We rent machine-tending cells to small workshops by the month.
Each cell needs a small six-axis robot arm to load lathes and mills, and our customers are not gentle with it.

1. It carries 3 kg at the tool flange. Its nominal reach is 700 mm from the base axis to the wrist centre.
2. The base turns at least 140 degrees each way. The base, shoulder and elbow axes reach 150 deg/s, the three wrist axes 300 deg/s.
3. It returns to a taught point within 0.05 mm.
4. The tool flange is ISO 9409-1-31.5-4-M5. Two double-acting grippers are switched at the wrist from 5 bar shop air. Nothing loose may snag between foot and wrist.
5. It stands on our base plates. These have four M10 holes, 210 mm lengthwise by 164 mm across, and two 8 mm dowels on opposite corners: one 18 mm behind the front right hole, one 15 mm ahead of the rear left hole, each 3 mm outside it. A replacement arm must stand where the old one stood.
6. It runs from our cabinets: 200 V three-phase, 1,250 W of motors in all, 24 V at 1.2 A and 5 V at 0.6 A for auxiliaries, and one size 16B plug with 72 contacts.
7. When the power fails, a 3 kg part stays where it is, in any pose.
8. Users will run axes past their travel at full speed. The arm must survive that, and our workshop must find the zero of every axis again with hand tools.
9. We change motors, belts and cables ourselves.
10. It works in coolant splash and chips.
11. Two people lift it, so it weighs no more than 50 kg.
12. We take 1,500 a year, at no more than 9,000 euros each without the cabinet.

## Design

**What the load asks of each joint**

1. Links of 250 mm (upper arm) and 290 mm (forearm) start from a shoulder axis 150 mm ahead of the base axis. With the forearm line 75 mm above the elbow axis, reach is 150 + 250 + √(290² + 75²) = 699.5 mm.
2. The flange lies 80 mm beyond the wrist centre. Stretched out, the payload puts 3 x 9.81 x 0.628 = 18.5 N m on J2 and 3 x 9.81 x 0.378 = 11.1 N m on J3. With the arm's own weight I estimate 72 and 27 N m. J5 sees 3 x 9.81 x 0.080 = 2.4 N m, or about 4.3 with the wrist's weight and a tool 50 mm long. J4 sees the same with J5 bent square.

**Gears without play**

3. One arc minute of backlash at J1 is 700 x tan(1/60°) = 0.2 mm at the wrist, four times the allowance. Planetary gears lose on that, so all six axes have strain wave gears.

| Axis | Motor | Ratio | Rated at joint | Needed |
|---|---|---|---|---|
| J1 | 400 W | 2 x 50 | 51 N m | no gravity load |
| J2 | 400 W | 100 | 101 N m | 72 |
| J3 | 200 W | 80 | 41 N m | 27 |
| J4 | 150 W | 4/3 x 50 | 8.5 N m | 4.3 |
| J5 | 50 W | 80 | 7.8 N m | 4.3 |
| J6 | 50 W | 50 | 5.4 N m | 1.5 with the load 50 mm off axis |

4. At J2 the size 25 gear, rated 63 N m, is too small, and so is a 200 W motor: 0.64 x 100 x 0.8 = 51 N m. Hence size 32 and 400 W.
5. I estimate 6 kg m² about J1 at full stretch. Its 150 N m peak brings that to 180 deg/s in 6 x 3.14 / 150 = 0.13 s.
6. J4's sealed unit drags with about 0.27 N m at its input. A 50 W motor gives 0.16 x 4/3 = 0.21 N m there and could not keep it turning, so J4 gets 150 W.

**A way for cables through six joints**

7. A J1 motor on the axis would push the harness into a slot round it. I hang the motor beside a hollow reducer on a 15 mm belt, and the 13 mm harness rises on the axis through a 27 mm guide.
8. At J2 and J3 the motors lie on the axis, which saves two belts but closes the middle. So the upper arm has two sides. The right one, a ribbed casting, carries all the load from crossed roller bearings (60 x 90 x 13 and 45 x 70 x 10). The left one is a 10 mm plate on thin ball bearings round hollow trunnions, and carries only cables and their cover. Two loaded sides would have to match closely across separate castings, or they would strain each other.
9. The load hangs beside the right arm: 16.4 kg x 9.81 x 0.107 m = 17 N m of twist. Crossed ribs, 4 mm thick at their edge, stiffen it between the joints.
10. J4 is hollow again. The wrist's wires twist 190 degrees each way over 240 mm of free braid. At J5 a 242 mm loop winds like a clock spring.

**A slim wrist**

11. A braked 50 W motor is 87 mm long and the wrist is 86 mm wide, so it can't lie inside on the J5 axis. It sits 133.5 mm back in the forearm and drives by belt. The J6 motor lies inside the wrist, under the J6 axis, beside the two valves.

**Holding a part when the power fails**

12. Six brakes at 0.3 A need 1.8 A, and the cabinet gives 1.2. J2, J3 and J5 get brakes: 0.9 A. They must hold 72/100 = 0.72, 27/80 = 0.34 and 4.3/80 = 0.05 N m at the motor. J5's brake gives 0.32.
13. J4 should hold by its own drag, 0.27 x 50 = 13.5 N m against 4.3, but drag falls as the unit warms and runs in. J6 has only its gear's drag, about 1.4 N m. It needs a braked motor: at least 5.4 / 50 = 0.11 N m, and at most 1.2 - 0.9 - 0.05 (valves) = 0.25 A. That motor is about 30 mm longer, as at J5, and only 2 mm are free before the valves, so the wrist must grow. The plugs on the way to it must grow too, for the brake's two wires.

**Overruns and finding zero**

14. J1, J2, J3 and J5 end on urethane, about 1 to 3 degrees past their working travel. The J2 buffers are long, because an overrun there brings an estimated 25 J. J1 brings more, 6 x 3.14² / 2 = 30 J, onto buffers only 12 mm thick, which may have to grow. J4 needs a buffered stop between elbow and forearm too; a fixed one cuts its travel to less than 180 degrees each way, and its buffers have to be worked out.
15. A 4 mm pin through two holes sets the zero of J1, J2 and J3. J4, J5 and J6 have milled lines 1.5 mm wide.

**Making 1,500 a year within the price**

16. Pedestal, shoulder, drive arm, elbow and forearm: A356, gravity die cast. Milling them from solid would turn most of the metal into chips. Walls are mostly 5 to 10 mm with 1 to 2 degrees of draft. Joint faces, cover faces, pads and holes are machined; the rest stays as cast.
17. Wrist body: 6061, milled from bar, because it has to be machined on four sides anyway.
18. Hubs, housings, caps and shafts: turned in C45 or 6061. The J2 and J3 drives are one design in two sizes, and J5 and J6 share gear size and motor frame, which saves design work and lets those two share input bearings and pulleys.
19. Covers: PC-ABS, moulded, 2.5 to 3 mm thick. One forearm cover fits both sides. Liquid thread locker cracks PC-ABS, so the covers' machine screws carry a dry nylon patch.
20. Lids, plates and brackets: laser-cut steel, bent where needed. Gaskets: mostly die-cut foam, 1.5 mm squeezed to 1, with a poured bead at the elbow, a sponge cord at the arm cover, NBR at the connector and liquid gasket at the floor plate.
21. Bought: motors, gears, bearings, seals, belts, pulleys, valves, connectors.

**Assembly**

1. Bolt the J1 reducer, ring and shoulder to the pedestal. Hang the J1 motor from below.
2. Fit the J2 drive as one unit, then the drive arm.
3. Build the elbow with the J3 and J4 drives and bolt it to the arm.
4. Add the forearm, the J5 motor, the wrist, and the J5 gear and belt.
5. Feed the wrist harness in at the wrist's open back, then fit the valves and the J6 motor.
6. Close the wrist, forearm and elbow. Slide the cable arm on and secure it with two circlips.
7. Feed the arm harness down through J2 and J1. Plug in the connector plate, then close the remaining covers.

**Service**

- Four harnesses plug into one another, so one can be changed alone.
- A screw in the pedestal's back tensions the J1 belt on the standing robot.
- The encoder battery sits under a cap outside the pedestal and is changed with the power on.
- The floor plate is bedded anew in liquid gasket each time it has been off.
- The J3 motor is the slow job: cable arm, elbow cover and bridge come off first.
- The wrist is propped before the J5 belt is slackened, because the brake acts through that belt.
- Before the J2 or J3 motor comes out, the arm beyond it is slung or propped, because the brake leaves with the motor.

**Check against the brief**

| Need | Verdict |
|---|---|
| 3 kg | met for holding: the load is within the rated torque at every axis; life in full-speed work is to be tested |
| Reach 700 mm nominal | met as a nominal figure: 699.5 mm |
| Base 140° each way | met: 160° |
| Speeds | met: 180 deg/s at the slowest main axis, 330 at the slowest wrist axis; no motor passes 4,450 of its 5,000 rpm |
| 0.05 mm | to be tested |
| Flange, grippers, no loose lines | met: four M5 on a 31.5 mm circle with a 5 mm dowel hole, four valved outlets, all lines inside from foot to wrist |
| Base plate | met: four 11 mm holes at 210 x 164 mm, two reamed 8 mm dowel holes at the places given |
| Cabinet | met: 1,250 W, about 1 A at 24 V (up to 1.2 A with the J6 brake), 0.5 A at 5 V, one 16B plug with 72 contacts |
| Part held with power off | missed in part: J6 holds 3 kg only to about 1.4 / 29.4 = 48 mm off its axis. The order for the J2 and J3 brakes must still name at least 0.72 and 0.34 N m, both brakes and J4's drag are to be tested, and the grippers must be piped to close with their valves off |
| Overruns | open at J1, J3 and J5 until the squeeze of their buffers and the force of the blow are worked out; then to be tested there and at J2; missed at J4, which has no stop, so an overrun can overtwist its harness; J6 has none either, but none of the arm's own lines passes it; the grippers' hoses need slack there |
| Zero by hand tools | met; the lines at J4 to J6 are coarser than the pins |
| Own repairs | to be tested in the workshop |
| Coolant and chips | to be tested, also for cracks in the PC-ABS covers from the coolants in use; the floor plate has to leave the pads under the rear bolts free, and alone would miss two corners of the hollow just ahead of them, about 12 x 19 mm each. A ledge of the casting closes those corners, and the plate and the screws through it are bedded in liquid gasket |
| 50 kg | to be weighed: about 40 kg expected |
| 9,000 euros | not costed; served by the die castings, the shared drive design, and J2 and J3 without belts |

Also open: a tightly folded elbow can meet the shoulder or pedestal before the J2 stops act. The controller in the buyer's cabinet must bar those pairs of angles. Whether it can has still to be asked; if not, the elbow needs a buffer there.

The model below doesn't have the J6 brake or the J4 stop yet. Both hold up its release, because without them a part can swing down and a harness can tear.

design.py (build123d, millimetres) builds the pieces and their assembly, and ends with product, the parts list, where each made piece names the folder of its shop programs. Its other words: bodies: what moves as one, the first standing still; joins: how the copies of a body hold; joints: a tree, each at 0 in the pose drawn; loops: pins that close a linkage; couples: gears, screws, belts and cables; order: each copy with the way it comes from, and how far; show: about six seconds of the product at work; stands: false if it is held, hung or bolted down; mounted: what a wall, door or bench holds; part_of: the larger machine; yearly: how many are made in a year; spec: the ratings, loads, sizes and flows of such a product; drives: what moves each axis; tools: tool points with their payload; unit: two parts of one bought reducer or screw; harnesses: wires and cables with their ends, holds and runs, cut to length. Part 1 of 5:

FILE: design.py
"""Six-axis industrial arm, 3 kg, 700 mm reach. Each link is drawn in its own frame: x forward, y to the left, z up."""
from collections import namedtuple
from functools import cache
from math import acos, asin, atan2, copysign, cos, degrees, hypot, pi, radians, sin, tan

from build123d import *


# Axes
J2_X, J2_Z, ARM_L, J4_Z, FORE_L, FLANGE_X = 150, 350, 250, 75, 290, 80
POSE = (140, 40, 164, 180, -100, 0)
DRAFT = 1  # the die maker's small fillets in the inside corners of castings and round the covers' screw seats aren't drawn
SLOPE = tan(radians(DRAFT))
GASKET_T, FOAM_GAP, RUBBER_GAP = 1.5, 1, 1.2  # the covers' gaskets, free and squeezed

# Pedestal
PED_R, PED_H, PED_BACK, PED_KNEE, PED_TOP_BACK, PED_CORNER, PED_WALL = 91, 268, -164, 162, -109, 14, 10
FOOT_BACK, FOOT_FRONT, FOOT_HALF, FOOT_T = -168, 84, 95, 14
FOOT_BOLTS = [(x, y) for x in (63, -147) for y in (-82, 82)]
NOTCH_X, NOTCH_Y, NOTCH_H = -134, 69, 82  # room for the rear bolts

# Shoulder
DRUM_R, DRUM_Z, DRUM_TOP, DRUM_EDGE, LIP_R, SHOULDER_Z = 84, 296, 428, 14, 77, 288
BARREL_R, BARREL_RIGHT, BARREL_LEFT, NECK_HALF, NECK_X, SHOULDER_WALL = 70, -85, 84, 76, 70, 6

# Upper arm
ARM_R2, ARM_R3, ARM_IN, ARM_OUT2, ARM_OUT3, ARM_RAMP, ARM_EDGE, ARM_WALL = 69, 52, 86, 128, 118, (68, 188), 14, 5
COVER_IN, COVER_OUT, COVER_EDGE, COVER_WALL = 93, 138, 15, 3

# Elbow
ELBOW_FRONT, ELBOW_BACK, ELBOW_TOP, ELBOW_BOTTOM, ELBOW_CHIN, ELBOW_CORNER = 83, -106, 133, -57, 66, 20
ELBOW_RIGHT, ELBOW_PAD, ELBOW_SEAM, ELBOW_LEFT, ELBOW_WALL = -62, -70, 74, 86, 5
LUG_X, LUG_Z, LUG_Y = 56, (-21, 26), -81

# Forearm
FORE_ROOT, FORE_HALF, FORE_KNEE, FORE_TIP_R, FORK_X, FORK_HALF, FORE_SEAM, FORE_OUT, FORE_EDGE = 85, 54, 180, 46, 187, 45, 57, 82, 14
FORE_RIM, FORE_SWEEP_R, FORE_BEVEL = FORE_SEAM + FOAM_GAP, 83.5, 13  # the covers' root corners lie within a cone, so that they roll past the drive arm

# Wrist
WRIST_HALF, WRIST_TOP, WRIST_CHIN, WRIST_BOTTOM = 43, 44, -38, -78
WRIST_FRONT, BOX_FRONT, WRIST_SEAM, WRIST_BACK = 40, 32, -44, -77


def right(y, x=0, z=0):
    """A face that looks to the right; a sketch on it has the link's x and z."""
    return Plane((x, y, z), (1, 0, 0), (0, -1, 0))


def left(y, x=0, z=0):
    """A face that looks to the left; a sketch on it has the link's z and x."""
    return Plane((x, y, z), (0, 0, 1), (0, 1, 0))


def top(z, x=0, y=0):
    return Plane((x, y, z), (1, 0, 0), (0, 0, 1))


def under(z, x=0, y=0):
    return Plane((x, y, z), (1, 0, 0), (0, 0, -1))


def front(x, y=0, z=0):
    """A face that looks forward; a sketch on it has the link's y and z."""
    return Plane((x, y, z), (0, 1, 0), (1, 0, 0))


def rear(x, y=0, z=0):
    """A face that looks backward; a sketch on it has the link's z and y."""
    return Plane((x, y, z), (0, 0, 1), (-1, 0, 0))


def swapped(points):
    return [(b, a) for a, b in points]


def polar(r, angle):
    return r * cos(radians(angle)), r * sin(radians(angle))


def circle_of(count, pcd, start=0):
    return [polar(pcd / 2, start + 360 * k / count) for k in range(count)]


def outline(*corners):
    """A flat face through corners (u, v) or (u, v, radius)."""
    points = [c[:2] for c in corners]
    if sum(a[0] * b[1] - a[1] * b[0] for a, b in zip(points, points[1:] + points[:1])) < 0:
        points.reverse()
    with BuildSketch() as sketch:
        Polygon(*points, align=None)
        for u, v, *radius in corners:
            if radius and radius[0] > 0:
                fillet(sketch.vertices().sort_by_distance((u, v, 0))[0], radius[0])
    return sketch.face()


def oblong(u0, u1, v0, v1, r=0):
    return outline((u0, v0, r), (u1, v0, r), (u1, v1, r), (u0, v1, r))


def round_face(d):
    return Face(Wire.make_circle(d / 2))


def slab(face, plane, height, edge=0, draft=DRAFT):
    """The face drawn up from the plane with draft, its far edge rounded."""
    placed = plane * face
    with BuildPart() as body:
        extrude(placed if height > 0 else -placed, abs(height), taper=draft)
        if edge:
            fillet(body.faces().sort_by(Axis(plane.origin, plane.z_dir * height))[-1].edges(), edge)
    return body.part


def creases(room):
    """The sharp edges of the room in a cover, each of which would be a notch in its wall."""
    normals = {}
    for face in room.faces():
        for edge in face.edges():
            normals.setdefault(edge, []).append(face.normal_at(edge @ 0.5))
    return [edge for edge, pair in normals.items() if pair[0].get_angle(pair[-1]) > 10]


def pedestal_plan(inset=0):
    with BuildSketch() as plan:
        add(outline((PED_BACK + inset, inset - PED_R, PED_CORNER - inset / 2), (0, inset - PED_R), (0, PED_R - inset), (PED_BACK + inset, PED_R - inset, PED_CORNER - inset / 2)))
        Circle(PED_R - inset)
    return plan.face()


def foot_plan():
    half = [(FOOT_BACK, FOOT_HALF, 6), (FOOT_FRONT, FOOT_HALF, 8), (PED_R + 1, 30, 60)]
    return outline(*half, *[(x, -y, r) for x, y, r in reversed(half)])


PED_KNEE_X = PED_BACK + PED_KNEE * SLOPE
PED_LEAN = degrees(atan2(PED_TOP_BACK - PED_KNEE_X, PED_H - PED_KNEE))
PED_SLOPE = Plane((PED_KNEE_X, 0, PED_KNEE), (sin(radians(PED_LEAN)), 0, cos(radians(PED_LEAN))), (-cos(radians(PED_LEAN)), 0, sin(radians(PED_LEAN))))


@cache
def pedestal_body(inset=0, height=PED_H):
    """The column with its round front, sloping back and bolt notches; with an inset, the room in it."""
    with BuildPart() as body:
        add(slab(pedestal_plan(inset), top(0), height))
        split(bisect_by=PED_SLOPE.offset(-inset), keep=Keep.BOTTOM)
        for side in (-1, 1):
            notch = oblong(PED_BACK - 30, NOTCH_X + inset, side * (NOTCH_Y - inset), side * (PED_R + 30), 8 + inset)
            add(slab(notch, top(-1), NOTCH_H + inset, 4 + inset, draft=0), mode=Mode.SUBTRACT)
        if not inset:
            add(slab(foot_plan(), top(0), FOOT_T))
    return body.part


@cache
def shoulder_body(inset=0, stock=0):
    """Drum over J1, neck, and barrel round J2; stock lengthens the barrel for machining."""
    low, high, r = DRUM_Z + inset, DRUM_TOP - inset, BARREL_R - inset
    neck = outline((0, low + 1), (J2_X - 30, low + 1), (J2_X, J2_Z), (J2_X + 6, J2_Z + r - 2), (NECK_X, high - 1, 80), (0, high - 1))
    with BuildPart() as body:
        with BuildSketch(Plane.XZ):
            add(outline((0, low), (DRUM_R - inset, low, 6), (DRUM_R - inset, high, DRUM_EDGE - inset), (0, high)))
        revolve(axis=Axis.Z)
        for side, end in ((1, -BARREL_RIGHT), (-1, BARREL_LEFT)):
            add(slab(neck, right(0), side * (NECK_HALF - inset), 10 - inset))
            if not inset:
                add(slab(Face(Wire.make_circle(r)).rotate(Axis.Z, 180), right(0, J2_X, J2_Z), side * (end + stock)))
    return body.part


def arm_outline(inset=0):
    """Two round ends and their tangents, as a sketch on a face that looks right."""
    r2, r3 = ARM_R2 - inset, ARM_R3 - inset
    lean = degrees(asin((ARM_R2 - ARM_R3) / ARM_L))
    (x2, z2), (x3, z3) = polar(r2, lean), polar(r3, lean)
    with BuildSketch() as sketch:
        with BuildLine():
            ThreePointArc((-x2, z2), (0, -r2), (x2, z2))
            Line((x2, z2), (x3, ARM_L + z3))
            ThreePointArc((x3, ARM_L + z3), (0, ARM_L + r3), (-x3, ARM_L + z3))
            Line((-x3, ARM_L + z3), (-x2, z2))
        make_face()
    return sketch.face()


@cache
def drive_arm_body(inset=0):
    """The right side of the upper arm: thicker at J2, with a ramp down to J3."""
    thick, thin = inset - ARM_OUT2, inset - ARM_OUT3
    side_view = outline((0, -100), (thick, -100), (thick, ARM_RAMP[0], 100), (thin, ARM_RAMP[1], 100), (thin, ARM_L + 100), (0, ARM_L + 100))
    with BuildPart() as body:
        add(slab(arm_outline(inset), right(-ARM_IN), 60, draft=2 * DRAFT))
        extrude(front(0) * side_view, 100, both=True, mode=Mode.INTERSECT)
        crown = [e for e in body.edges() if e.bounding_box().max.Y < thin + 1 and not (e.geom_type == GeomType.LINE and abs(e.center().X) < 1)]
        fillet(crown, ARM_EDGE - inset)
    return body.part


@cache
def arm_cover_body(inset=0):
    return slab(arm_outline(inset), right(COVER_IN), COVER_IN - COVER_OUT + inset, COVER_EDGE - inset)


def elbow_outline(inset=0):
    x0, x1, z0, z1 = ELBOW_BACK + inset, ELBOW_FRONT - inset, ELBOW_BOTTOM + inset, ELBOW_TOP - inset
    return outline((x0, z0, ELBOW_CORNER - inset), (x1, z0, ELBOW_CHIN - inset), (x1, z1, 12 - inset / 2), (x0, z1, ELBOW_CORNER - inset))


@cache
def elbow_body():
    """The elbow's box from the cover's seam to the right, with its raised upper band and stop lug."""
    shrink = (ELBOW_SEAM - ELBOW_RIGHT) * SLOPE + 3
    band = outline((ELBOW_BACK + shrink, -8, 16), (ELBOW_FRONT - shrink, -8, 16), (ELBOW_FRONT - shrink, ELBOW_TOP - shrink, 16), (ELBOW_BACK + shrink, ELBOW_TOP - shrink, 18))
    with BuildSketch() as lug:  # its flat lower face runs out to the chin, and ends there in a fin
        add(outline((LUG_X - 12, LUG_Z[0]), (ELBOW_FRONT, LUG_Z[0]), (ELBOW_FRONT, LUG_Z[1]), (LUG_X - 12, LUG_Z[1])))
        add(elbow_outline(3), mode=Mode.INTERSECT)
        fillet(lug.vertices().sort_by_distance((ELBOW_FRONT, LUG_Z[1], 0))[0], 6)
    with BuildPart() as body:
        add(slab(elbow_outline(), right(ELBOW_SEAM), ELBOW_SEAM - ELBOW_RIGHT, 7))
        add(slab(band, right(ELBOW_RIGHT + 2), ELBOW_RIGHT + 2 - ELBOW_PAD, 6, draft=35))
        add(slab(lug.face(), right(ELBOW_RIGHT + 5), ELBOW_RIGHT + 5 - LUG_Y, 1.5, draft=2))
    return body.part


def forearm_outline(inset=0, corner=0):
    """Parallel from the root to the knee, then tapering to the round end at J5."""
    half, r, reach = FORE_HALF - inset, FORE_TIP_R - inset, FORE_L - FORE_KNEE
    x, z = polar(r, degrees(atan2(half, -reach) - acos(r / hypot(reach, half))))
    with BuildSketch() as sketch:
        with BuildLine():
            Polyline((FORE_L + x, z), (FORE_KNEE, half), (FORE_ROOT + inset, half), (FORE_ROOT + inset, -half), (FORE_KNEE, -half), (FORE_L + x, -z))
            ThreePointArc((FORE_L + x, -z), (FORE_L + r, 0), (FORE_L + x, z))
        make_face()
        fillet(sketch.vertices().group_by(Axis.X)[1], 300)
        if corner:
            fillet(sketch.vertices().group_by(Axis.X)[0], corner)
    return sketch.face()


@cache
def forearm_cover_body(inset=0):
    with BuildPart() as body:
        add(slab(forearm_outline(inset), right(-FORE_RIM), FORE_OUT - FORE_RIM - inset))
        fillet(body.faces().sort_by(Axis.Y)[0].edges().sort_by(Axis.X)[1:], FORE_EDGE - inset)
        fillet(body.faces().sort_by(Axis.X)[0].edges().sort_by(Axis.Y)[:-1], 4 - inset)
        boss(rear(FORE_ROOT + FORE_L), CENTRE, 2 * (FORE_SWEEP_R - inset), FORE_L, FORE_BEVEL, Mode.INTERSECT)
    return body.part


def wrist_section(inset=0):
    """The wrist seen from the front."""
    return oblong(inset - WRIST_HALF, WRIST_HALF - inset, WRIST_BOTTOM + inset, WRIST_TOP - inset, 9 - inset)


@cache
def wrist_cover_body(inset=0):
    rows = [(WRIST_SEAM, 0, 0, 0, 9), (WRIST_SEAM - 10, 0.3, 1.5, 1, 9), (WRIST_SEAM - 20, 0.8, 8, 4, 9), (WRIST_SEAM - 28, 2.5, 17, 9, 9), (WRIST_BACK, 6, 26, 16, 9)]
    with BuildPart() as body:
        for k, (x, side, high, low, r) in enumerate(rows):
            lean = radians(16 * k)
            thin = inset * cos(lean)
            with BuildSketch(front(x + inset * (sin(lean) if k < len(rows) - 1 else 1))):
                add(oblong(side + thin - WRIST_HALF, WRIST_HALF - side - thin, WRIST_BOTTOM + low + thin, WRIST_TOP - high - thin, r - thin))
        loft()
    return body.part


# Machined features. Each stands on a face that looks out of the metal, and the programs are written from the same lists.
PITCH = {3: 0.5, 4: 0.7, 5: 0.8, 6: 1, 8: 1.25, 10: 1.5, 12: 1.75, 16: 1}
CLEAR = {3: 3.4, 4: 4.5, 5: 5.5, 6: 6.6, 8: 9, 10: 11}
RUN_OUT, LEAD_IN, STOCK = 2, 0.5, 2.5  # pitches drilled past a thread; chamfer of seats; stock on castings
TIGHT, SPIGOT_PLAY = 0.02, 0.1  # bearing rings that are pressed in; spigots in milled seats
NIP, SHIM = 0.15, 0.3  # a bearing cap stands off its housing, so that it clamps the ring, and liquid gasket fills the gap; shims are picked to suit
TAPER_ANGLE, TAPER_L, TAPER_ROUND = 20, 1.5, 0.5  # lead-in for an O-ring of 1 mm cord, ISO 3601-2
BARB = 0.6  # across, on the acetal tubes
PIN_D, PIN_PLAY = 4, 0.1  # dowels, and the fitter's pin that drops through two holes at the zero of J1, J2 and J3
MARK_W, MARK_DEPTH = 1.5, 0.5  # milled lines that meet at the zero of J4, J5 and J6
CENTRE = [(0, 0)]
UP = (Align.CENTER, Align.CENTER, Align.MIN)
Cut = namedtuple("Cut", "kind name face points d depth above through", defaults=(0, False))
Turned = namedtuple("Turned", "outside inside cuts grooves", defaults=((), (), ()))  # steps are (diameter, from z, to z), with a second diameter on a cone


def drilled(name, face, points, d, depth, above=0):
    return Cut("drill", name, face, points, d, depth, above, True)


def tapped(name, face, points, d, depth, through=False):
    return Cut("tap", name, face, points, d, depth, 0, through)


def reamed(name, face, points, d, depth, through=True):
    return Cut("ream", name, face, points, d, depth, 0, through)


def sunk(name, face, points, d, depth, above=0):
    return Cut("sink", name, face, points, d, depth, above)


def countersunk(name, face, points, d, depth):
    """Through, with a 90 degree cone of twice the hole's size."""
    return Cut("countersink", name, face, points, d, depth, 0, True)


def grooved(name, face, points, width=MARK_W, depth=MARK_DEPTH):
    """Along a line between two points, or an arc through three."""
    return Cut("groove", name, face, points, width, depth, 0.2)


def seat(name, face, points, d, depth):
    """An H7 bore with a lead-in."""
    return Cut("seat", name, face, points, d, depth)


def tapered(name, face, points, d):
    """A cone with rounded edges at a bore's mouth, which eases an O-ring in."""
    return Cut("taper", name, face, points, d, TAPER_L)


def broken(name, face, region, hole=False, size=LEAD_IN, beside=1):
    """A chamfer on the cut edge round the region, which is metal or a hole; the cutter's point runs so far beside the edge."""
    return Cut("break", name, face, region.outer_wire(), beside, size, 0, hole)


def faced(name, face, box, above=STOCK + 3):
    """All that stands above the face inside the box (u0, u1, v0, v1) comes off."""
    return Cut("face", name, face, box, 0, 0, above)


def pocket(name, face, corners, depth, above=0):
    return Cut("pocket", name, face, corners, 0, depth, above)


def box_corners(u0, u1, v0, v1, r):
    return [(u0, v0, r), (u1, v0, r), (u1, v1, r), (u0, v1, r)]


def taper_side(cut):
    r, mouth = cut.d / 2, cut.d / 2 + cut.depth * tan(radians(TAPER_ANGLE))
    return [(mouth + 1, 1), (mouth + 1, 0), (mouth, 0, TAPER_ROUND), (r, -cut.depth, TAPER_ROUND), (r, -cut.depth - 1), (0, -cut.depth - 1)]


def cutter(cut):
    """The metal that one hole takes away."""
    r = cut.d / 2
    side = [(r, cut.above), (r, -cut.depth), (0, -cut.depth)]
    if cut.kind == "seat":
        side[:1] = [(r + LEAD_IN, 0), (r, -LEAD_IN)]
    elif cut.kind == "countersink":
        side[:1] = [(2 * r, 0), (r, -r)]
    elif cut.kind == "taper":
        side = taper_side(cut)
    elif cut.kind in ("tap", "ream") and not cut.through:
        core, low = (r - PITCH[cut.d] / 2, cut.depth + RUN_OUT * PITCH[cut.d]) if cut.kind == "tap" else (r - 0.1, cut.depth + 1)
        side[2:] = [(core, -cut.depth), (core, -low), (0, -low - core * tan(radians(20)))]
    with BuildPart() as tool:
        with BuildSketch(Plane.XZ):
            add(outline((0, cut.above), *side))
        revolve(axis=Axis.Z)
    return tool.part


def edge_cutter(cut):
    """The metal that the chamfer mill takes off an edge."""
    past = min(0.2, cut.d)
    foot, height = cut.face.offset(-cut.depth - past), cut.depth + past
    if cut.through:
        return slab(Face(cut.points.offset_2d(-past)), foot, height, draft=-45)
    with BuildPart() as ring:
        add(slab(Face(cut.points.offset_2d(past / 2)), foot, height, draft=0))
        add(slab(Face(cut.points.offset_2d(past)), foot, height, draft=45), mode=Mode.SUBTRACT)
    return ring.part


def groove_path(points):
    return Edge.make_line(*points) if len(points) == 2 else Edge.make_three_point_arc(*points)


def machine(cuts):
    """Cuts the features into the part that is being built."""
    for cut in cuts:
        if cut.kind in ("face", "pocket"):
            region = oblong(*cut.points) if cut.kind == "face" else outline(*cut.points)
            extrude(cut.face.offset(-cut.depth) * region, cut.depth + cut.above, mode=Mode.SUBTRACT)
        elif cut.kind == "groove":
            with BuildSketch(cut.face.offset(-cut.depth), mode=Mode.PRIVATE) as track:
                SlotArc(groove_path(cut.points), cut.d)
            extrude(track.sketch, cut.depth + cut.above, dir=cut.face.z_dir, mode=Mode.SUBTRACT)
        elif cut.kind == "break":
            add(edge_cutter(cut), mode=Mode.SUBTRACT)
        else:
            tool = cutter(cut)
            with Locations(*[cut.face.location * Pos(*p) for p in cut.points]):
                add(tool, mode=Mode.SUBTRACT)


def disc(d, z0, z1, points=CENTRE, mode=Mode.ADD):
    with Locations(*[(x, y, z0) for x, y in points]):
        Cylinder(d / 2, z1 - z0, align=UP, mode=mode)


def bore(d, z0, z1, points=CENTRE):
    disc(d, z0, z1, points, Mode.SUBTRACT)


def block(x0, x1, y0, y1, z0, z1, r=0, mode=Mode.ADD):
    extrude(top(z0) * oblong(x0, x1, y0, y1, r), z1 - z0, mode=mode)


def boss(face, points, d, height, draft=DRAFT, mode=Mode.ADD):
    """Drafted bosses, d across at their tips."""
    with Locations(*[face.location * Pos(*p) for p in points]):
        Cone(d / 2 + height * tan(radians(draft)), d / 2, height, align=UP, mode=mode)


def half_section(piece):
    """The corners (r, z) of a turned piece, up the outside and down the inside, with its square outer corners chamfered."""
    ends = lambda steps: [p for d, z0, z1, *cone in steps for p in ((d / 2, z0), ((cone or [d])[0] / 2, z1))]
    ring = ends(piece.outside) + ends(piece.inside or [(0, piece.outside[0][1], piece.outside[-1][2])])[::-1]
    ring = [Vector(p) for p, q in zip(ring, ring[1:] + ring[:1]) if p != q]
    corners = []
    for a, b, c in zip(ring[-1:] + ring, ring, ring[1:] + ring[:1]):
        into, out = (b - a).normalized(), (c - b).normalized()
        size = min(LEAD_IN, 0.3 * (b - a).length, 0.3 * (c - b).length)
        corners += [b - into * size, b + out * size] if b.X > 0 and into.cross(out).Z > 0.99 else [b]
    return [(round(p.X, 4), round(p.Y, 4)) for p in corners]


def turned(piece):
    with BuildPart() as part:
        with BuildSketch(Plane.XZ):
            add(outline(*half_section(piece)))
        revolve(axis=Axis.Z)
        for d, z0, z1 in piece.grooves:
            with BuildSketch(top(z0)):
                Circle(d / 2 + 3)
                Circle(d / 2, mode=Mode.SUBTRACT)
            extrude(amount=z1 - z0, mode=Mode.SUBTRACT)
        machine(piece.cuts)
    return part.part


# Bought units. Gears and motors lie along z with the output lowest and the motor on top.
# The two large gears are ordered with the robot's own circles of eight bolts and a dowel; the motors have standard flanges, and shafts ordered to length.
Gear = namedtuple("Gear", "od width pcd count screw pitch_d cup boss bore boss_pcd boss_screw hub hub_up shaft key")
GEAR_32 = Gear(110, 14, 100, 8, 5, 81.3, 23.8, 54, 26, 42, 8, 31, 6.2, 14, 5)
GEAR_25 = Gear(85, 10, 75, 8, 4, 63.5, 21.8, 42, 20, 32, 6, 25, 5.2, 11, 4)
GEAR_14 = Gear(50, 6, 44, 6, 3, 35.6, 18.5, 23, 11, 17, 4, 14.6, 4, 6, 0)
Motor = namedtuple("Motor", "frame pilot pcd screw flange shaft shaft_l seat key body brake coder socket_y")
MOTOR_400 = Motor(80, 70, 90, 5, 8, 14, 30, 20, 5, 52, 0, 20, 0)
MOTOR_400_BRAKED = MOTOR_400._replace(brake=26)
MOTOR_200_BRAKED = Motor(60, 50, 70, 4, 7, 11, 25, 15, 4, 52, 26, 18, 0)
MOTOR_50 = Motor(40, 30, 46, 4, 5, 8, 20, 20, 0, 40, 0, 17, -8)
MOTOR_50_BRAKED = MOTOR_50._replace(brake=30)  # holds the wrist and its load with the power off
MOTOR_150 = MOTOR_50._replace(body=64)
SOCKET_H = 6
# Belts, with the teeth, flanges and length of their motor pulleys
Belt = namedtuple("Belt", "pitch width cord back groove teeth flange length")
HTD_3, HTD_5 = Belt(3, 6, 0.38, 1.2, 0.95, 30, 1, 9), Belt(5, 15, 0.57, 1.7, 1.6, 24, 1.5, 21)
J1_TEETH, J4_TEETH, PULLEY_L, BELT_Z = 48, 40, 16, HTD_3.length / 2
# The sealed hollow reducers of J1 and J4 have their own crossed roller bearings; z = 0 is the flange's seat, and the output is on +z
Unit = namedtuple("Unit", "od body pcd count screw flange depth nose out_d out_z out_pcd out_thread shaft bore in_d in_z in_pcd in_count in_screw")
UNIT_32 = Unit(147, 115, 132, 12, 5, 11, 32.5, 24, 97, 28, 72, 7.5, 44, 36, 54, -40.5, 45, 6, 4)
UNIT_17 = Unit(84, 64, 74, 8, 3, 7, 28.5, 19, 54, 23, 40, 7, 24, 19, 32, -35.5, 25.5, 4, 3)
INPUT_THREAD = 6


def spline_holes(gear):
    return circle_of(gear.count, gear.pcd, 180 / gear.count)


def boss_holes(gear):
    return circle_of(gear.count, gear.boss_pcd)


def dowel_hole(gear):
    return [polar(gear.boss_pcd / 2 + 1.5, 180 / gear.count)]


def flange_holes(unit):
    return circle_of(unit.count, unit.pcd, 180 / unit.count)


def output_holes(unit):
    return circle_of(unit.count, unit.out_pcd)


def input_holes(unit):
    return circle_of(unit.in_count, unit.in_pcd)


def boss_thickness(gear):
    return round(0.084 * gear.pitch_d)


def motor_holes(motor, start=45):
    """The smallest frame has two holes, on a diagonal."""
    return circle_of(4 if motor.key else 2, motor.pcd, start)


def tip_radius(belt, teeth):
    return teeth * belt.pitch / (2 * pi) - belt.cord


@cache
def make_circular_spline(gear):
    with BuildPart() as ring:
        disc(gear.od, 0, gear.width)
        chamfer(ring.edges().filter_by(GeomType.CIRCLE), 0.6)
        bore(1.002 * gear.pitch_d, 0, gear.width)  # the fine teeth and the oval of the cup are drawn as round faces
        bore(gear.screw + 0.5, 0, gear.width, spline_holes(gear))
    return ring.part


@cache
def make_flexspline(gear):
    r, t, low, b, high = 0.4965 * gear.pitch_d, 0.012 * gear.pitch_d, -gear.cup, gear.boss / 2, boss_thickness(gear) - gear.cup
    with BuildPart() as cup:
        with BuildSketch(Plane.XZ):
            add(outline((gear.bore / 2, low), (b, low), (b, low + t / 2), (r - 4 * t, low + t / 2), (r - t / 2, low + 4 * t), (r - t / 2, -t), (r, 0), (r, gear.width), (r - 1.5 * t, gear.width),
                        (r - 1.5 * t, low + 4.5 * t), (r - 4.5 * t, low + 1.5 * t), (b, low + 1.5 * t), (b, high), (gear.bore / 2, high)))
        revolve(axis=Axis.Z)
        bore(CLEAR[gear.boss_screw], low, high, boss_holes(gear))
        if gear.key:
            bore(PIN_D + PIN_PLAY, low, high, dowel_hole(gear))
    return cup.part


@cache
def make_wave_generator(gear):
    with BuildPart() as plug:
        disc(0.95 * gear.pitch_d, 0, gear.width - 0.3)
        with BuildSketch(top(gear.width)):  # gap between the races of the thin bearing
            Circle(0.44 * gear.pitch_d)
            Circle(0.38 * gear.pitch_d, mode=Mode.SUBTRACT)
        extrude(amount=-gear.width / 3, mode=Mode.SUBTRACT)
        disc(gear.hub, 0, gear.width + gear.hub_up)
        bore(gear.shaft, 0, gear.width + gear.hub_up)
        if gear.key:
            block(0, gear.shaft / 2 + 0.45 * gear.key, -gear.key / 2, gear.key / 2, 0, gear.width + gear.hub_up, mode=Mode.SUBTRACT)
        else:
            machine([tapped("set screw", front(gear.hub / 2), [(0, gear.width + gear.hub_up / 2)], 3, gear.hub / 2, True)])
    return plug.part


def motor_section(motor):
    """The square frame, with its corners relieved for the screws."""
    with BuildSketch() as section:
        Rectangle(motor.frame, motor.frame)
        with PolarLocations(motor.pcd / 2 + 8, 4, 45):
            SlotCenterToCenter(16, 1.5 * motor.screw + 3, mode=Mode.SUBTRACT)
    return section.face()


def power_socket(motor):
    return front(motor.frame / 2 + SOCKET_H, motor.socket_y, motor.body - 16)


def coder_socket(motor):
    return front(motor.frame / 2 + SOCKET_H - 3, motor.socket_y, motor.body + motor.brake + motor.coder / 2 - 2)


@cache
def make_motor_stator(motor):
    half = motor.frame / 2
    with BuildPart() as case:
        block(-half, half, -half, half, 0, motor.flange, 3)
        extrude(motor_section(motor), motor.body, dir=(0, 0, 1))
        disc(motor.pilot, -3 if motor.key else -2.5, 0)
        extrude(power_socket(motor) * oblong(-7, 7, -5.5, 5.5), -SOCKET_H - 4)
        extrude(power_socket(motor) * oblong(-5.2, 5.2, -3.7, 3.7), -SOCKET_H, mode=Mode.SUBTRACT)
        bore(0.5 * motor.frame + 1, 9, motor.body - 7)
        bore(motor.shaft + 3.1, -3, motor.body)
        bore(CLEAR[motor.screw], 0, motor.flange, motor_holes(motor))
    return case.part


@cache
def make_motor_rotor(motor):
    tip = -motor.shaft_l
    with BuildPart() as rotor:
        disc(motor.shaft, tip, 0)
        chamfer(rotor.edges().sort_by(Axis.Z)[0], 0.4)
        disc(motor.shaft + 3, tip + motor.seat, motor.body + motor.brake + 5)
        disc(0.5 * motor.frame, 9.1, motor.body - 7.1)  # magnets
        disc(0.5 * motor.frame, motor.body + motor.brake + 4, motor.body + motor.brake + 5)  # code disc
        if motor.brake:
            disc(0.65 * motor.frame, motor.body + 4, motor.body + 7)  # brake disc
        if motor.key:
            block(0, motor.shaft / 2 + 0.4 * motor.key, -motor.key / 2, motor.key / 2, tip + 1, tip + motor.seat - 1)
            bore(4, tip, tip + 10)
        else:
            block(motor.shaft / 2 - 0.5, motor.shaft, -4, 4, tip, tip + 16, mode=Mode.SUBTRACT)
    return rotor.part


@cache
def make_motor_brake(motor):
    with BuildPart() as brake:
        extrude(top(motor.body) * motor_section(motor), motor.brake, dir=(0, 0, 1))
        bore(0.65 * motor.frame + 2, motor.body + 3.9, motor.body + 7.1)
        bore(motor.shaft + 5, motor.body, motor.body + motor.brake)
    return brake.part


@cache
def make_motor_encoder(motor):
    z = motor.body + motor.brake
    with BuildPart() as cap:
        disc(min(0.9 * motor.frame, 54), z, z + motor.coder)
        fillet(cap.edges().sort_by(Axis.Z)[-1], 3)
        extrude(coder_socket(motor) * oblong(-7.5, 7.5, -4, 4), -motor.frame / 2)
        extrude(coder_socket(motor) * oblong(-6.2, 6.2, -2.8, 2.8), -4.5, mode=Mode.SUBTRACT)
        bore(0.5 * motor.frame + 4, z, z + 8)
    return cap.part


def make_reducer_housing(unit):
    with BuildPart() as case:
        disc(unit.body, -unit.depth, unit.nose)
        chamfer(case.edges().filter_by(GeomType.CIRCLE), 0.8)
        disc(unit.od, 0, unit.flange)
        bore(CLEAR[unit.screw], 0, unit.flange, flange_holes(unit))
        bore(unit.out_d + 0.2, 2, unit.nose)
        bore(unit.shaft + 0.2, -unit.depth, 2)
    return case.part


def make_reducer_output(unit):
    with BuildPart() as output:
        disc(unit.out_d, 2.1, unit.out_z)
        chamfer(output.edges().filter_by(GeomType.CIRCLE), 0.4)
        bore(unit.screw, unit.out_z - unit.out_thread, unit.out_z, output_holes(unit))
        bore(unit.shaft + 0.9, 2, unit.out_z)
    return output.part


def make_reducer_input(unit):
    with BuildPart() as shaft:
        disc(unit.shaft, unit.in_z, unit.out_z - 1)
        disc(unit.in_d, unit.in_z, -unit.depth - 0.4)
        bore(unit.in_screw, unit.in_z, unit.in_z + INPUT_THREAD, input_holes(unit))
        bore(unit.bore, unit.in_z, unit.out_z)
    return shaft.part


@cache
def make_bearing_ring(size, outer):
    """One ring of a bearing (bore, outside, width)."""
    # The row of balls or rollers is a ridge on the inner ring
    d, od, width = size
    mid, gap, ridge = (d + od) / 4, (od - d) / 20, min((od - d) / 8, width / 3)
    side, way = (od / 2, 1) if outer else (d / 2, -1)
    race = [(mid + gap, width / 2 + ridge - gap + 0.03), (mid + ridge + 0.03, width / 2), (mid + gap, width / 2 - ridge + gap - 0.03)] if outer else [
        (mid - gap, width / 2 + ridge - gap), (mid, width / 2 + ridge), (mid + ridge, width / 2), (mid, width / 2 - ridge), (mid - gap, width / 2 - ridge + gap)]
    with BuildPart() as ring:
        with BuildSketch(Plane.XZ):
            add(outline((side - way * 0.4, 0), (side, 0.4), (side, width - 0.4), (side - way * 0.4, width), (mid + way * gap, width), *race, (mid + way * gap, 0)))
        revolve(axis=Axis.Z)
    return ring.part


RING_FLANGE_D, RING_FLANGE_T = 18, 1.1  # F688


@cache
def make_flanged_ring(size):
    with BuildPart() as ring:
        disc(RING_FLANGE_D, 0, RING_FLANGE_T)
        bore(size[1] - 1, 0, RING_FLANGE_T)
        add(make_bearing_ring(size, True))
    return ring.part


@cache
def make_seal(size):
    """A shaft seal (shaft, outside, width), open toward +z."""
    r, big, width = size[0] / 2, size[1] / 2, size[2]
    with BuildPart() as ring:
        with BuildSketch(Plane.XZ):
            add(outline((r + 1, 0), (big - 0.4, 0), (big, 0.4), (big, width - 0.4), (big - 0.4, width), (big - 1.5, width), (big - 1.5, 1.5), (r + 2.2, 1.5), (r + 2.2, width - 0.5), (r + 0.6, width - 0.5), (r, width - 1.2), (r, width - 1.8)))
        revolve(axis=Axis.Z)
    return ring.part


@cache
def make_o_ring(d, cord):
    with BuildPart() as ring:
        Torus((d + cord) / 2, cord / 2)
    return ring.part


@cache
def make_washer(d, od, thickness):
    with BuildPart() as washer:
        disc(od, 0, thickness)
        bore(d, 0, thickness)
    return washer.part


def toothed(belt, teeth, z0, z1):
    """Adds the toothed rim of an HTD pulley."""
    with BuildSketch(top(z0), mode=Mode.PRIVATE) as wheel:
        Circle(tip_radius(belt, teeth))
        with PolarLocations(tip_radius(belt, teeth) - belt.pitch / 10, teeth):
            Circle(belt.groove, mode=Mode.SUBTRACT)
    extrude(wheel.sketch, z1 - z0)


def pulley_flanges(belt):
    for z in (0, belt.length - belt.flange):
        disc(2 * tip_radius(belt, belt.teeth) + 4 * belt.flange, z, z + belt.flange)


@cache
def make_pulley(flanged):
    """Only the motors' pulleys have flanges; the belts slide sideways onto the others."""
    with BuildPart() as pulley:
        toothed(HTD_3, HTD_3.teeth, 0, HTD_3.length)
        if flanged:
            pulley_flanges(HTD_3)
        disc(18, HTD_3.length, PULLEY_L)
        bore(MOTOR_50.shaft, 0, PULLEY_L)
        machine([tapped("set screw", front(9), [(0, PULLEY_L - 3.5)], 3, 9, True)])
    return pulley.part


def make_keyed_pulley():
    motor = MOTOR_400
    with BuildPart() as pulley:
        toothed(HTD_5, HTD_5.teeth, 0, HTD_5.length)
        pulley_flanges(HTD_5)
        bore(motor.shaft, 0, HTD_5.length)
        block(0, motor.shaft / 2 + 0.45 * motor.key, -motor.key / 2, motor.key / 2, 0, HTD_5.length, mode=Mode.SUBTRACT)
    return pulley.part


def make_ring_pulley(unit, belt, teeth, length):
    """It is screwed to a reducer's hollow input, and centred on its rim."""
    with BuildPart() as pulley:
        toothed(belt, teeth, -length, 3)
        bore(unit.in_d, 0, 3)
        bore(unit.bore, -length, 0)
        bore(CLEAR[unit.in_screw], -length, 0, input_holes(unit))
    return pulley.part


@cache
def make_belt(kind, teeth, centres):
    """Round a wheel of so many teeth at the origin and a motor pulley on +x."""
    def band(grow):
        a, b = tip_radius(kind, teeth) + grow, tip_radius(kind, kind.teeth) + grow
        u, v = polar(1, degrees(acos((a - b) / centres)))
        with BuildSketch() as loop:
            with BuildLine():
                ThreePointArc((a * u, a * v), (-a, 0), (a * u, -a * v))
                Line((a * u, -a * v), (centres + b * u, -b * v))
                ThreePointArc((centres + b * u, -b * v), (centres + b, 0), (centres + b * u, b * v))
                Line((centres + b * u, b * v), (a * u, a * v))
            make_face()
        return loop.face()

    with BuildPart() as belt:
        extrude(band(kind.back), kind.width / 2, both=True)  # the back alone, without its teeth
        extrude(band(0), kind.width / 2, both=True, mode=Mode.SUBTRACT)
    return belt.part


CAP_HEAD = {3: (5.5, 2.5), 4: (7, 3), 5: (8.5, 4), 6: (10, 5), 8: (13, 6)}  # across, key
BUTTON_HEAD = {3: (5.7, 1.65, 2), 4: (7.6, 2.2, 2.5)}  # across, high, key


@cache
def make_screw(standard, d, length):
    with BuildPart() as screw:
        if standard == "ISO4017":
            with BuildSketch():
                RegularPolygon(0.8 * d, 6, major_radius=False)
            extrude(amount=0.64 * d)
            disc(d, -length, 0)
        else:
            across, high, key = (CAP_HEAD[d][0], d, CAP_HEAD[d][1]) if standard == "ISO4762" else BUTTON_HEAD[d] if standard == "ISO7380" else (1.9 * d, 0.7 * d, 2.5) if standard == "TAPPING" else (0, 0, d / 2)
            if high:
                disc(across, 0, high)
                chamfer(screw.edges().sort_by(Axis.Z)[-1], 0.1 * d if standard == "ISO4762" else 0.65 * high)
            if standard == "ISO10642":
                boss(under(0), CENTRE, d, 0.62 * d, 45)
            disc(d, -length, 0)
            with BuildSketch(top(high)):
                RegularPolygon(key / 2, 6, major_radius=False)
            extrude(amount=-0.4 * d, mode=Mode.SUBTRACT)
    return screw.part


@cache
def make_nut():
    with BuildPart() as nut:
        with BuildSketch():
            RegularPolygon(3.5, 6, major_radius=False)
        extrude(amount=3.2)
        bore(4, 0, 3.2)
    return nut.part


CLIP_REACH, CLIP_T, CLIP_W = 12, 1.2, 10  # nylon P-clips


@cache
def make_clip(d):
    """The screw goes through the origin; the bundle runs along y."""
    with BuildPart() as clip:
        block(-5, CLIP_REACH, -CLIP_W / 2, CLIP_W / 2, 0, 2 * CLIP_T)
        with Locations(right(0, CLIP_REACH, d / 2 + CLIP_T + 0.1)):
            Cylinder(d / 2 + CLIP_T, CLIP_W)
            Cylinder(d / 2, CLIP_W, mode=Mode.SUBTRACT)
        bore(4.3, 0, 2 * CLIP_T)
    return clip.part


@cache
def make_standoff(d, length, stud):
    with BuildPart() as post:
        with BuildSketch():
            RegularPolygon(CAP_HEAD[d][0] / 2, 6, major_radius=False)
        extrude(amount=length)
        if stud:
            disc(d, -stud, 0)
        bore(d, length - 10 if stud else 0, length)
    return post.part


# The drives of J2 and J3. z = 0 is the face that the drive arm is bolted to, and the motor is on +z
Drive = namedtuple("Drive", "gear motor bearing seal chamber cup_z cap_od cap_pcd cap_turn o_ring")
J2_STOPS, J2_RIB_HALF = (-35, 154), 8  # where the rib in the drive arm meets the buffers; half the rib's angle
BIG = Drive(GEAR_32, MOTOR_400_BRAKED, (60, 90, 13), (70, 85, 8), 83, 23, 112, 101, 180 + sum(J2_STOPS) / 2, (84, 1.5))
SMALL = Drive(GEAR_25, MOTOR_200_BRAKED, (45, 70, 10), (50, 65, 8), 65, 22, 88, 79, 0, (66, 1.5))
DOWEL_L, DOWEL_OUT = 40, 5  # one dowel clocks arm, hub, cup and clamp disc
CAP_T, DISC_T, KEEPER_Z, LIP, O_RING_DEPTH = 5, 11, 4, 3, 1.2
J2_FACE, J3_FACE = -105, -99
J2_SEAT, J2_FLANGE, J2_BODY, J2_PCD, J2_FLANGE_T = -72, 131, 114, 122.5, 8
J3_FLANGE, J3_BODY, J3_PCD, J3_FLANGE_T = 2 * ARM_R3, 89, 96, 14
J3_SCREWS = [polar(J3_PCD / 2, side * angle) for side in (-1, 1) for angle in (36, 72, 108, 144)]


def spline_z(drive):
    return drive.cup_z + drive.gear.cup


def adapter_z(drive):
    return spline_z(drive) + drive.gear.width


def motor_z(drive):
    """The shaft ends 0.2 inside the wave generator, so that the end screw clamps it."""
    return spline_z(drive) + 0.2 + drive.motor.shaft_l


def disc_z(drive):
    return drive.cup_z + boss_thickness(drive.gear)


def o_ring_seat(drive):
    return drive.o_ring[0] + 2 * drive.o_ring[1]


def gear_bores(drive, end):
    """Inside a gear housing: seal, grease chamber, O-ring and the circular spline's pilot."""
    width, z = drive.bearing[2], spline_z(drive)
    seal_end = width + 1 + drive.seal[2]
    rib = [(drive.seal[1] - 3, seal_end, seal_end + 1.5)] if drive.chamber >= drive.seal[1] else []
    return [(drive.seal[1], width, seal_end), *rib, (drive.chamber, seal_end + 1.5 * len(rib), z - O_RING_DEPTH), (o_ring_seat(drive), z - O_RING_DEPTH, z), (drive.gear.od, z, end)]


def spline_threads(drive):
    return tapped("circular spline screws", top(spline_z(drive)), spline_holes(drive.gear), drive.gear.screw, 11)


def gear_housing(drive, outside, fixing, pin_face, *more):
    return Turned(outside, [(drive.bearing[1], NIP, drive.bearing[2]), *gear_bores(drive, outside[-1][2])],
                  [spline_threads(drive), fixing, tapped("bearing cap screws", under(NIP), circle_of(8, drive.cap_pcd, -drive.cap_turn), 4, 8.5), reamed("zero pin", pin_face, CENTRE, PIN_D, 6, False), *more])


def hub(drive):
    gear, shoulder = drive.gear, drive.bearing[2] + SHIM
    return Turned([(gear.bore - 0.02, -3, 0), (drive.bearing[0], 0, shoulder), (drive.seal[0], shoulder, drive.cup_z - 1), (gear.boss, drive.cup_z - 1, drive.cup_z), (gear.bore - 0.02, drive.cup_z, drive.cup_z + 3)], (),
                  [drilled("output bolts", top(drive.cup_z), boss_holes(gear), CLEAR[gear.boss_screw], drive.cup_z), tapped("keeper screw", top(drive.cup_z + 3), CENTRE, 5, 12),
                   reamed("dowel", top(drive.cup_z), dowel_hole(gear), PIN_D - TIGHT / 2, drive.cup_z)])


def clamp_disc(drive):
    """Lies in the flexible cup and takes the threads of the eight output bolts."""
    gear = drive.gear
    return Turned([(gear.bore - 0.1, -1.5, 0), (gear.boss + 2, 0, DISC_T)], (),
                  [sunk("keeper screw head", top(DISC_T), CENTRE, 10, DISC_T - KEEPER_Z), drilled("keeper screw", top(KEEPER_Z), CENTRE, CLEAR[5], KEEPER_Z + 1.5), tapped("output bolts", top(DISC_T), boss_holes(gear), gear.boss_screw, DISC_T, True),
                   drilled("dowel", top(DISC_T), dowel_hole(gear), PIN_D + PIN_PLAY, DISC_T)])


def motor_adapter(drive):
    """Comes out with its motor and wave generator; an O-ring on each face keeps the grease in."""
    gear, motor, low, high = drive.gear, drive.motor, adapter_z(drive), motor_z(drive)
    return Turned([(gear.od + 3.5, low - 2, high)], [(gear.od, low - 2, low), (o_ring_seat(drive), low, low + O_RING_DEPTH), (drive.chamber, low + O_RING_DEPTH, low + 2.5),
                                                     (motor.pilot, low + 2.5, high - O_RING_DEPTH), (motor.pilot + 4, high - O_RING_DEPTH, high)],
                  [drilled("circular spline screws", top(high), spline_holes(gear), CLEAR[gear.screw], high - low), tapped("motor screws", top(high), motor_holes(motor), motor.screw, 9.5)])


J2_PIN_Y, J3_PIN_Y = -91, -81.5
CAP_DOWEL_D, CAP_DOWEL_L, CAP_DOWEL_IN, CAP_DOWEL_TURNS = 5, 20, 8, (-22.5, 22.5)  # two dowels take the blow of the J2 stop from the cap into the housing
J2_HOUSING = gear_housing(BIG, [(BIG.cap_od, NIP, J2_SEAT - J2_FACE - J2_FLANGE_T), (J2_FLANGE, J2_SEAT - J2_FACE - J2_FLANGE_T, J2_SEAT - J2_FACE), (J2_BODY - SPIGOT_PLAY, J2_SEAT - J2_FACE, spline_z(BIG) + LIP)],
                          drilled("flange screws", top(J2_SEAT - J2_FACE), circle_of(8, J2_PCD, 22.5), CLEAR[5], J2_FLANGE_T), rear(-BIG.cap_od / 2, 0, J2_PIN_Y - J2_FACE),
                          reamed("cap dowels", under(NIP), [polar(BIG.cap_pcd / 2, turn - BIG.cap_turn) for turn in CAP_DOWEL_TURNS], CAP_DOWEL_D - TIGHT, CAP_DOWEL_IN, False))
J3_HOUSING = gear_housing(SMALL, [(SMALL.cap_od, NIP, ELBOW_RIGHT - J3_FACE - J3_FLANGE_T), (J3_FLANGE, ELBOW_RIGHT - J3_FACE - J3_FLANGE_T, ELBOW_RIGHT - J3_FACE), (J3_BODY - SPIGOT_PLAY, ELBOW_RIGHT - J3_FACE, spline_z(SMALL) + LIP)],
                          tapped("flange screws", top(ELBOW_RIGHT - J3_FACE), J3_SCREWS, 4, 9), front(SMALL.cap_od / 2, 0, J3_PIN_Y - J3_FACE))
J3_CAP = Turned([(SMALL.cap_od, -CAP_T, 0)], [(SMALL.bearing[1] - 10, -CAP_T, 0)], [drilled("screws", top(0), circle_of(8, SMALL.cap_pcd), CLEAR[4], CAP_T)])
# A lug of the J2 cap is left standing as the stop. A long buffer is bonded to each flank and sits on a dowel; the rest of it lies free to shorten,
# caged between the cap and the arm. An overrun at full speed, 25 J, shortens it by a fifth
CAP_LUG_R, CAP_LUG_HALF, CAP_LUG_H, J2_BUFFER_R = (42, 59), 12, 10, (41.5, 59.5)
J2_CAP_SCREWS, J2_CAP_DOWELS = circle_of(8, BIG.cap_pcd), [polar(BIG.cap_pcd / 2, turn) for turn in CAP_DOWEL_TURNS]
CAP_CLEARED = CAP_LUG_R[1] + 9

J2_CAP = Turned([(2 * CAP_LUG_R[1], -CAP_T - CAP_LUG_H, 0)], [(2 * CAP_LUG_R[0], -CAP_T - CAP_LUG_H, -CAP_T), (BIG.bearing[1] - 10, -CAP_T, 0)],
                [*[pocket("beside the lug", under(-CAP_T), box_corners(-CAP_CLEARED, CAP_CLEARED, side * CAP_LUG_HALF, side * CAP_CLEARED, 9), 0, CAP_LUG_H) for side in (-1, 1)],
                 pocket("opposite the lug", under(-CAP_T), box_corners(-CAP_CLEARED, 6 - CAP_LUG_R[0], -CAP_LUG_HALF - 6, CAP_LUG_HALF + 6, 9), 0, CAP_LUG_H),
                 sunk("screw head", under(-CAP_T - CAP_LUG_H), J2_CAP_SCREWS[:1], 8, CAP_LUG_H), drilled("screw", under(-CAP_T), J2_CAP_SCREWS[:1], CLEAR[4], CAP_T),
                 countersunk("flush screws", under(-CAP_T), J2_CAP_SCREWS[1:], CLEAR[4], CAP_T), reamed("dowels", under(-CAP_T), J2_CAP_DOWELS, CAP_DOWEL_D + TIGHT, CAP_T)])

# J1: the reducer is bolted all round to the pedestal's roof, its motor hangs beside it on a belt, and the harness rises on the axis.
J1_SEAT, J1_CENTRES, J1_PULLEY_L, J1_PLATE_T = 263, 72.47, 20, 6
J1_OUT_Z, J1_PULLEY_Z = J1_SEAT + UNIT_32.out_z, J1_SEAT + UNIT_32.in_z
J1_MOTOR_Z = J1_PULLEY_Z - HTD_5.length - MOTOR_400.shaft_l + MOTOR_400.seat
RING_OD, RING_TOP, RING_SCREWS, RING_SINK, RING_MID, RING_PLUG_TURN = 172, 287, circle_of(6, 161, 15), 5, 277, 84
RING_PLUG = Plane(Rot(0, 0, RING_PLUG_TURN) * front(RING_OD / 2, 0, RING_MID).location)
J1_RING = Turned([(RING_OD, PED_H, RING_TOP)], [(UNIT_32.od + SPIGOT_PLAY, PED_H, RING_TOP)],
                 [sunk("screw heads", top(RING_TOP), RING_SCREWS, 8, RING_SINK), drilled("screws", top(RING_TOP - RING_SINK), RING_SCREWS, CLEAR[4], RING_TOP - RING_SINK - PED_H),
                  tapped("drain plug", RING_PLUG, CENTRE, 6, 13, True), reamed("zero pin", front(RING_OD / 2, 0, RING_MID), CENTRE, PIN_D, 6, False)])
GUIDE_D, GUIDE_BORE, GUIDE_SEAT, GUIDE_LOW, GUIDE_BARB_Z, FLOOR_Z = 32, 27, 33, 185, J1_OUT_Z + 3, 301


def barbed_tube(d, inside, start, hole, wall, head):
    """Snaps into a hole in a wall (from z, to z), between its barb and its head (across, thick). Both mouths are flared."""
    low, high = wall
    return Turned([(d, start, low - 3), (d, low - 3, low - 0.5, hole + BARB), (hole + BARB, low - 0.5, high), (head[0], high, high + head[1])],
                  [(d - 1.2, start, start + 4, inside), (inside, start + 4, high - 2), (inside, high - 2, high + head[1], hole)], (), [(hole - 0.04, low, high)])


J1_GUIDE = barbed_tube(GUIDE_D, GUIDE_BORE, GUIDE_LOW, GUIDE_SEAT, (GUIDE_BARB_Z - 0.1, FLOOR_Z), (GUIDE_SEAT + 5, 3))

# Hollow trunnions that carry the cable side of the upper arm, which bears no load; the J2 motor comes out behind the large one.
THIN_BEARING, PLATE_IN, PLATE_T, TRUNNION_BORE = (50, 65, 7), 94, 10, 42
RACE_Y, PLATE_OUT = PLATE_IN + 2, PLATE_IN + PLATE_T
CIRCLIP_Y, END_CAP_OD, END_CAP_PILOT, END_CAP_PCD, J3_TRUNNION_PILOT, J3_TRUNNION_PCD = RACE_Y + THIN_BEARING[2], 135, 115, 123, 58, 68
NECK = [(THIN_BEARING[0] + 5, PLATE_IN - 2, RACE_Y), (THIN_BEARING[0], RACE_Y, CIRCLIP_Y + 5)]
NECK_MOUTH = (TRUNNION_BORE, CIRCLIP_Y + 2.5, CIRCLIP_Y + 5, TRUNNION_BORE + 4)
CIRCLIP_GROOVE = [(47, CIRCLIP_Y, CIRCLIP_Y + 2.15)]  # DIN 471, 50 x 2
J2_TRUNNION = Turned([(END_CAP_PILOT - SPIGOT_PLAY, BARREL_LEFT - 3, BARREL_LEFT), (END_CAP_OD, BARREL_LEFT, PLATE_IN - 2), *NECK],
                     [(104, BARREL_LEFT - 3, BARREL_LEFT + 4), (TRUNNION_BORE + 8, BARREL_LEFT + 4, BARREL_LEFT + 8, TRUNNION_BORE), (TRUNNION_BORE, BARREL_LEFT + 8, NECK_MOUTH[1]), NECK_MOUTH],
                     [sunk("screw heads", top(PLATE_IN - 2), circle_of(4, END_CAP_PCD, 45), 8, 4.5), drilled("screws", top(PLATE_IN - 6.5), circle_of(4, END_CAP_PCD, 45), CLEAR[4], 3.5)], CIRCLIP_GROOVE)
# The J3 trunnion stands on a steel bridge in the elbow housing. The cover only seals on it, and the harness leaves under its cut-away rear side
BRIDGE_Y, BRIDGE_T, BRIDGE_BACK, J3_TRUNNION_OD, COLLAR_O_RING, COLLAR_GAP, COLLAR_GROOVE = 68, 6, -10, 78, (74, 2.5), 0.6, (86, 89.3)
BRIDGE_TOP, SPIGOT_Y, CABLE_WAY_Y = BRIDGE_Y + BRIDGE_T, BRIDGE_Y + 3.5, ELBOW_LEFT - COVER_WALL
J3_TRUNNION_SCREWS = [polar(J3_TRUNNION_PCD / 2, turn) for turn in (0, 60, 120, 180)]
J3_TRUNNION = Turned([(J3_TRUNNION_PILOT - 0.02, SPIGOT_Y, BRIDGE_TOP), (J3_TRUNNION_OD, BRIDGE_TOP, PLATE_IN - 2), *NECK],
                     [(TRUNNION_BORE + 12, SPIGOT_Y, CABLE_WAY_Y - 0.5), (TRUNNION_BORE + 12, CABLE_WAY_Y - 0.5, ELBOW_LEFT + 4, TRUNNION_BORE), (TRUNNION_BORE, ELBOW_LEFT + 4, NECK_MOUTH[1]), NECK_MOUTH],
                     [pocket("way for the harness", under(CABLE_WAY_Y), box_corners(-48, 48, -BRIDGE_BACK, 46, 9), 0, CABLE_WAY_Y - SPIGOT_Y),
                      tapped("screws", under(BRIDGE_TOP), [(u, -v) for u, v in J3_TRUNNION_SCREWS], 4, 9.5)],
                     [*CIRCLIP_GROOVE, (COLLAR_O_RING[0] + COLLAR_GAP, *COLLAR_GROOVE)])

# J4; z is the forearm's x
J4_SEAT, ROOT_WALL, LINER_D, LINER_SEAT, J4_CENTRES, J4_MOTOR_ANGLE = 64, 95, 17, 18, 43.24, 28
J4_OUT_X, J4_PULLEY_L = J4_SEAT + UNIT_17.out_z, 11
J4_BELT_X, LINER_BARB_X = J4_SEAT + UNIT_17.in_z - 6, J4_OUT_X + 3
J4_LINER = barbed_tube(LINER_D, LINER_D - 2, 8, LINER_SEAT, (LINER_BARB_X - 0.1, ROOT_WALL), (LINER_SEAT + 5, 2))

# J5 and J6
J5_SPLINE_Y, J6_SPLINE_X, SMALL_BEARING, J5_SEAL, J6_BEARING, J6_SEAL = -38.5, 38.5, (8, 16, 5), (55, 65, 6), (25, 41, 8), (40, 50, 4)
CHEEK_BORE, CHEEK_SEAT, WRIST_FLANGE, WRIST_PCD, J5_RACE, J5_LEFT_RACE, CUP_ROOM = 55, 53, 70, 62.5, 29, 35, 37
K5 = 0.004  # within the k5 band of the input shafts and the tool flange
BLOCK_TOP, BLOCK_RACE, J6_PLATE_T, SHIM_T, CUP_PILOT = 13.5, 12.5, 4, 0.5, 9
BLOCK_END, HUB_END, J6_PLATE_END = BLOCK_RACE + 2 * SMALL_BEARING[2], GEAR_14.width + GEAR_14.hub_up, J6_SPLINE_X - WRIST_SEAM + J6_PLATE_T
J6_CAP_X, J6_CUP_X, J6_RACE_X, J6_LAND_X, J6_SEAL_X = 47, J6_SPLINE_X + GEAR_14.cup, 59, 69, 70
J6_RACE_END, J5_SHIM_Y = J6_RACE_X + J6_BEARING[2], J5_LEFT_RACE + THIN_BEARING[2]
J6_SHOULDER = 31  # across; the spacer clamps the inner ring against a shim on the tool flange's shoulder
SPLINE_THREADS = tapped("circular spline screws", top(0), spline_holes(GEAR_14), 3, 5.5)
# An O-ring on each face of the circular spline, inside its screws, and one on the cup's pilot keep the grease in
SPLINE_O_RING, SPLINE_O_DEPTH, PILOT_O_RING, PILOT_GROOVE = (CUP_ROOM, 1), 0.8, (7.5, 1), (-7.5, -6)
SPLINE_O_SEAT = SPLINE_O_RING[0] + 2 * SPLINE_O_RING[1]
J5_FLAT = 31  # the left flange is cut back, and leaves the cheek whole round the stop pin


def out_5(y):
    return y + J5_SPLINE_Y


def out_6(x):
    return J6_SPLINE_X - x


def input_shaft(end, seat_end):
    """Carries the wave generator at one end and a pulley from end outward, each on a flat; past seat_end a bearing slides on it."""
    tip, d = end + SHIM_T + PULLEY_L, SMALL_BEARING[0]
    return Turned([(GEAR_14.shaft - 0.01, 0, HUB_END), (10, HUB_END, BLOCK_RACE), (d + K5, BLOCK_RACE, seat_end), (d + K5, seat_end, seat_end + SHIM_T, d - 0.02), (d - 0.02, seat_end + SHIM_T, tip)], (),
                  [pocket("flat for the wave generator", front(GEAR_14.shaft / 2 - 0.5), box_corners(-6, 6, HUB_END - 4.5, HUB_END - 0.3, 2.05), 0, 1),
                   pocket("flat for the pulley", front(SMALL_BEARING[0] / 2 - 0.5), box_corners(-6, 6, tip - 6, tip - 1, 2.05), 0, 1)])


def input_block(end):
    """Centred in the circular spline's seat. Both bearings sit in one bore, and their flanges hold the shaft either way."""
    low, high, step = BLOCK_RACE + RING_FLANGE_T, end - RING_FLANGE_T, BLOCK_TOP + 3.5
    return Turned([(GEAR_14.od - 0.02, GEAR_14.width, BLOCK_TOP), (26, BLOCK_TOP, step), (21, step, high)],
                  [(SPLINE_O_SEAT, GEAR_14.width, GEAR_14.width + SPLINE_O_DEPTH), (CUP_ROOM - 1, GEAR_14.width + SPLINE_O_DEPTH, HUB_END + 1), (RING_FLANGE_D + 1, HUB_END + 1, low), (SMALL_BEARING[1] - TIGHT / 2, low, high)],
                  [drilled("screws", under(GEAR_14.width), spline_holes(GEAR_14), CLEAR[3], BLOCK_TOP - GEAR_14.width)])


J5_SHAFT, J6_SHAFT = input_shaft(BLOCK_END, BLOCK_END), input_shaft(J6_PLATE_END, BLOCK_RACE + SMALL_BEARING[2])
J5_BLOCK, J6_BLOCK = input_block(BLOCK_END), input_block(J6_PLATE_END)  # the long quill at J6 also keeps the wires off the shaft
J5_HOUSING = Turned([(THIN_BEARING[0], out_5(J5_RACE), out_5(J5_RACE + 7)), (CHEEK_BORE - 0.02, out_5(J5_RACE + 7), out_5(CHEEK_SEAT)), (WRIST_FLANGE, out_5(CHEEK_SEAT), out_5(FORE_SEAM))],
                    [(CUP_ROOM, out_5(J5_RACE), -SPLINE_O_DEPTH), (SPLINE_O_SEAT, -SPLINE_O_DEPTH, 0), (GEAR_14.od, 0, out_5(FORE_SEAM))],
                    [SPLINE_THREADS, drilled("flange screws", top(out_5(FORE_SEAM)), circle_of(6, WRIST_PCD, 30), CLEAR[3], FORE_SEAM - CHEEK_SEAT)])
J5_TRUNNION = Turned([(THIN_BEARING[0], J5_LEFT_RACE, J5_SHIM_Y + SHIM), (CHEEK_BORE - 0.02, J5_SHIM_Y + SHIM, CHEEK_SEAT), (WRIST_FLANGE, CHEEK_SEAT, FORE_SEAM)],
                     [(TRUNNION_BORE, J5_LEFT_RACE, CHEEK_SEAT), (TRUNNION_BORE, CHEEK_SEAT, FORE_SEAM, TRUNNION_BORE + 8)],
                     [drilled("flange screws", top(FORE_SEAM), circle_of(4, WRIST_PCD, 45), CLEAR[3], FORE_SEAM - CHEEK_SEAT),
                      pocket("flat", top(FORE_SEAM), box_corners(-24, 24, -J5_FLAT - 14, -J5_FLAT, 5.5), FORE_SEAM - CHEEK_SEAT + 0.5)])
CUP_CLEAR = CLEAR[GEAR_14.boss_screw]
CUP_WASHER = Turned([(CUP_PILOT - 0.02, -9, -2.8), (GEAR_14.bore - 0.02, -2.8, 0), (GEAR_14.boss + 2, 0, 3)], (), [drilled("screws", top(3), boss_holes(GEAR_14), CUP_CLEAR, 3)],
                    [(PILOT_O_RING[0], *PILOT_GROOVE)])
J6_SCREWS = circle_of(6, WRIST_PCD - 1)
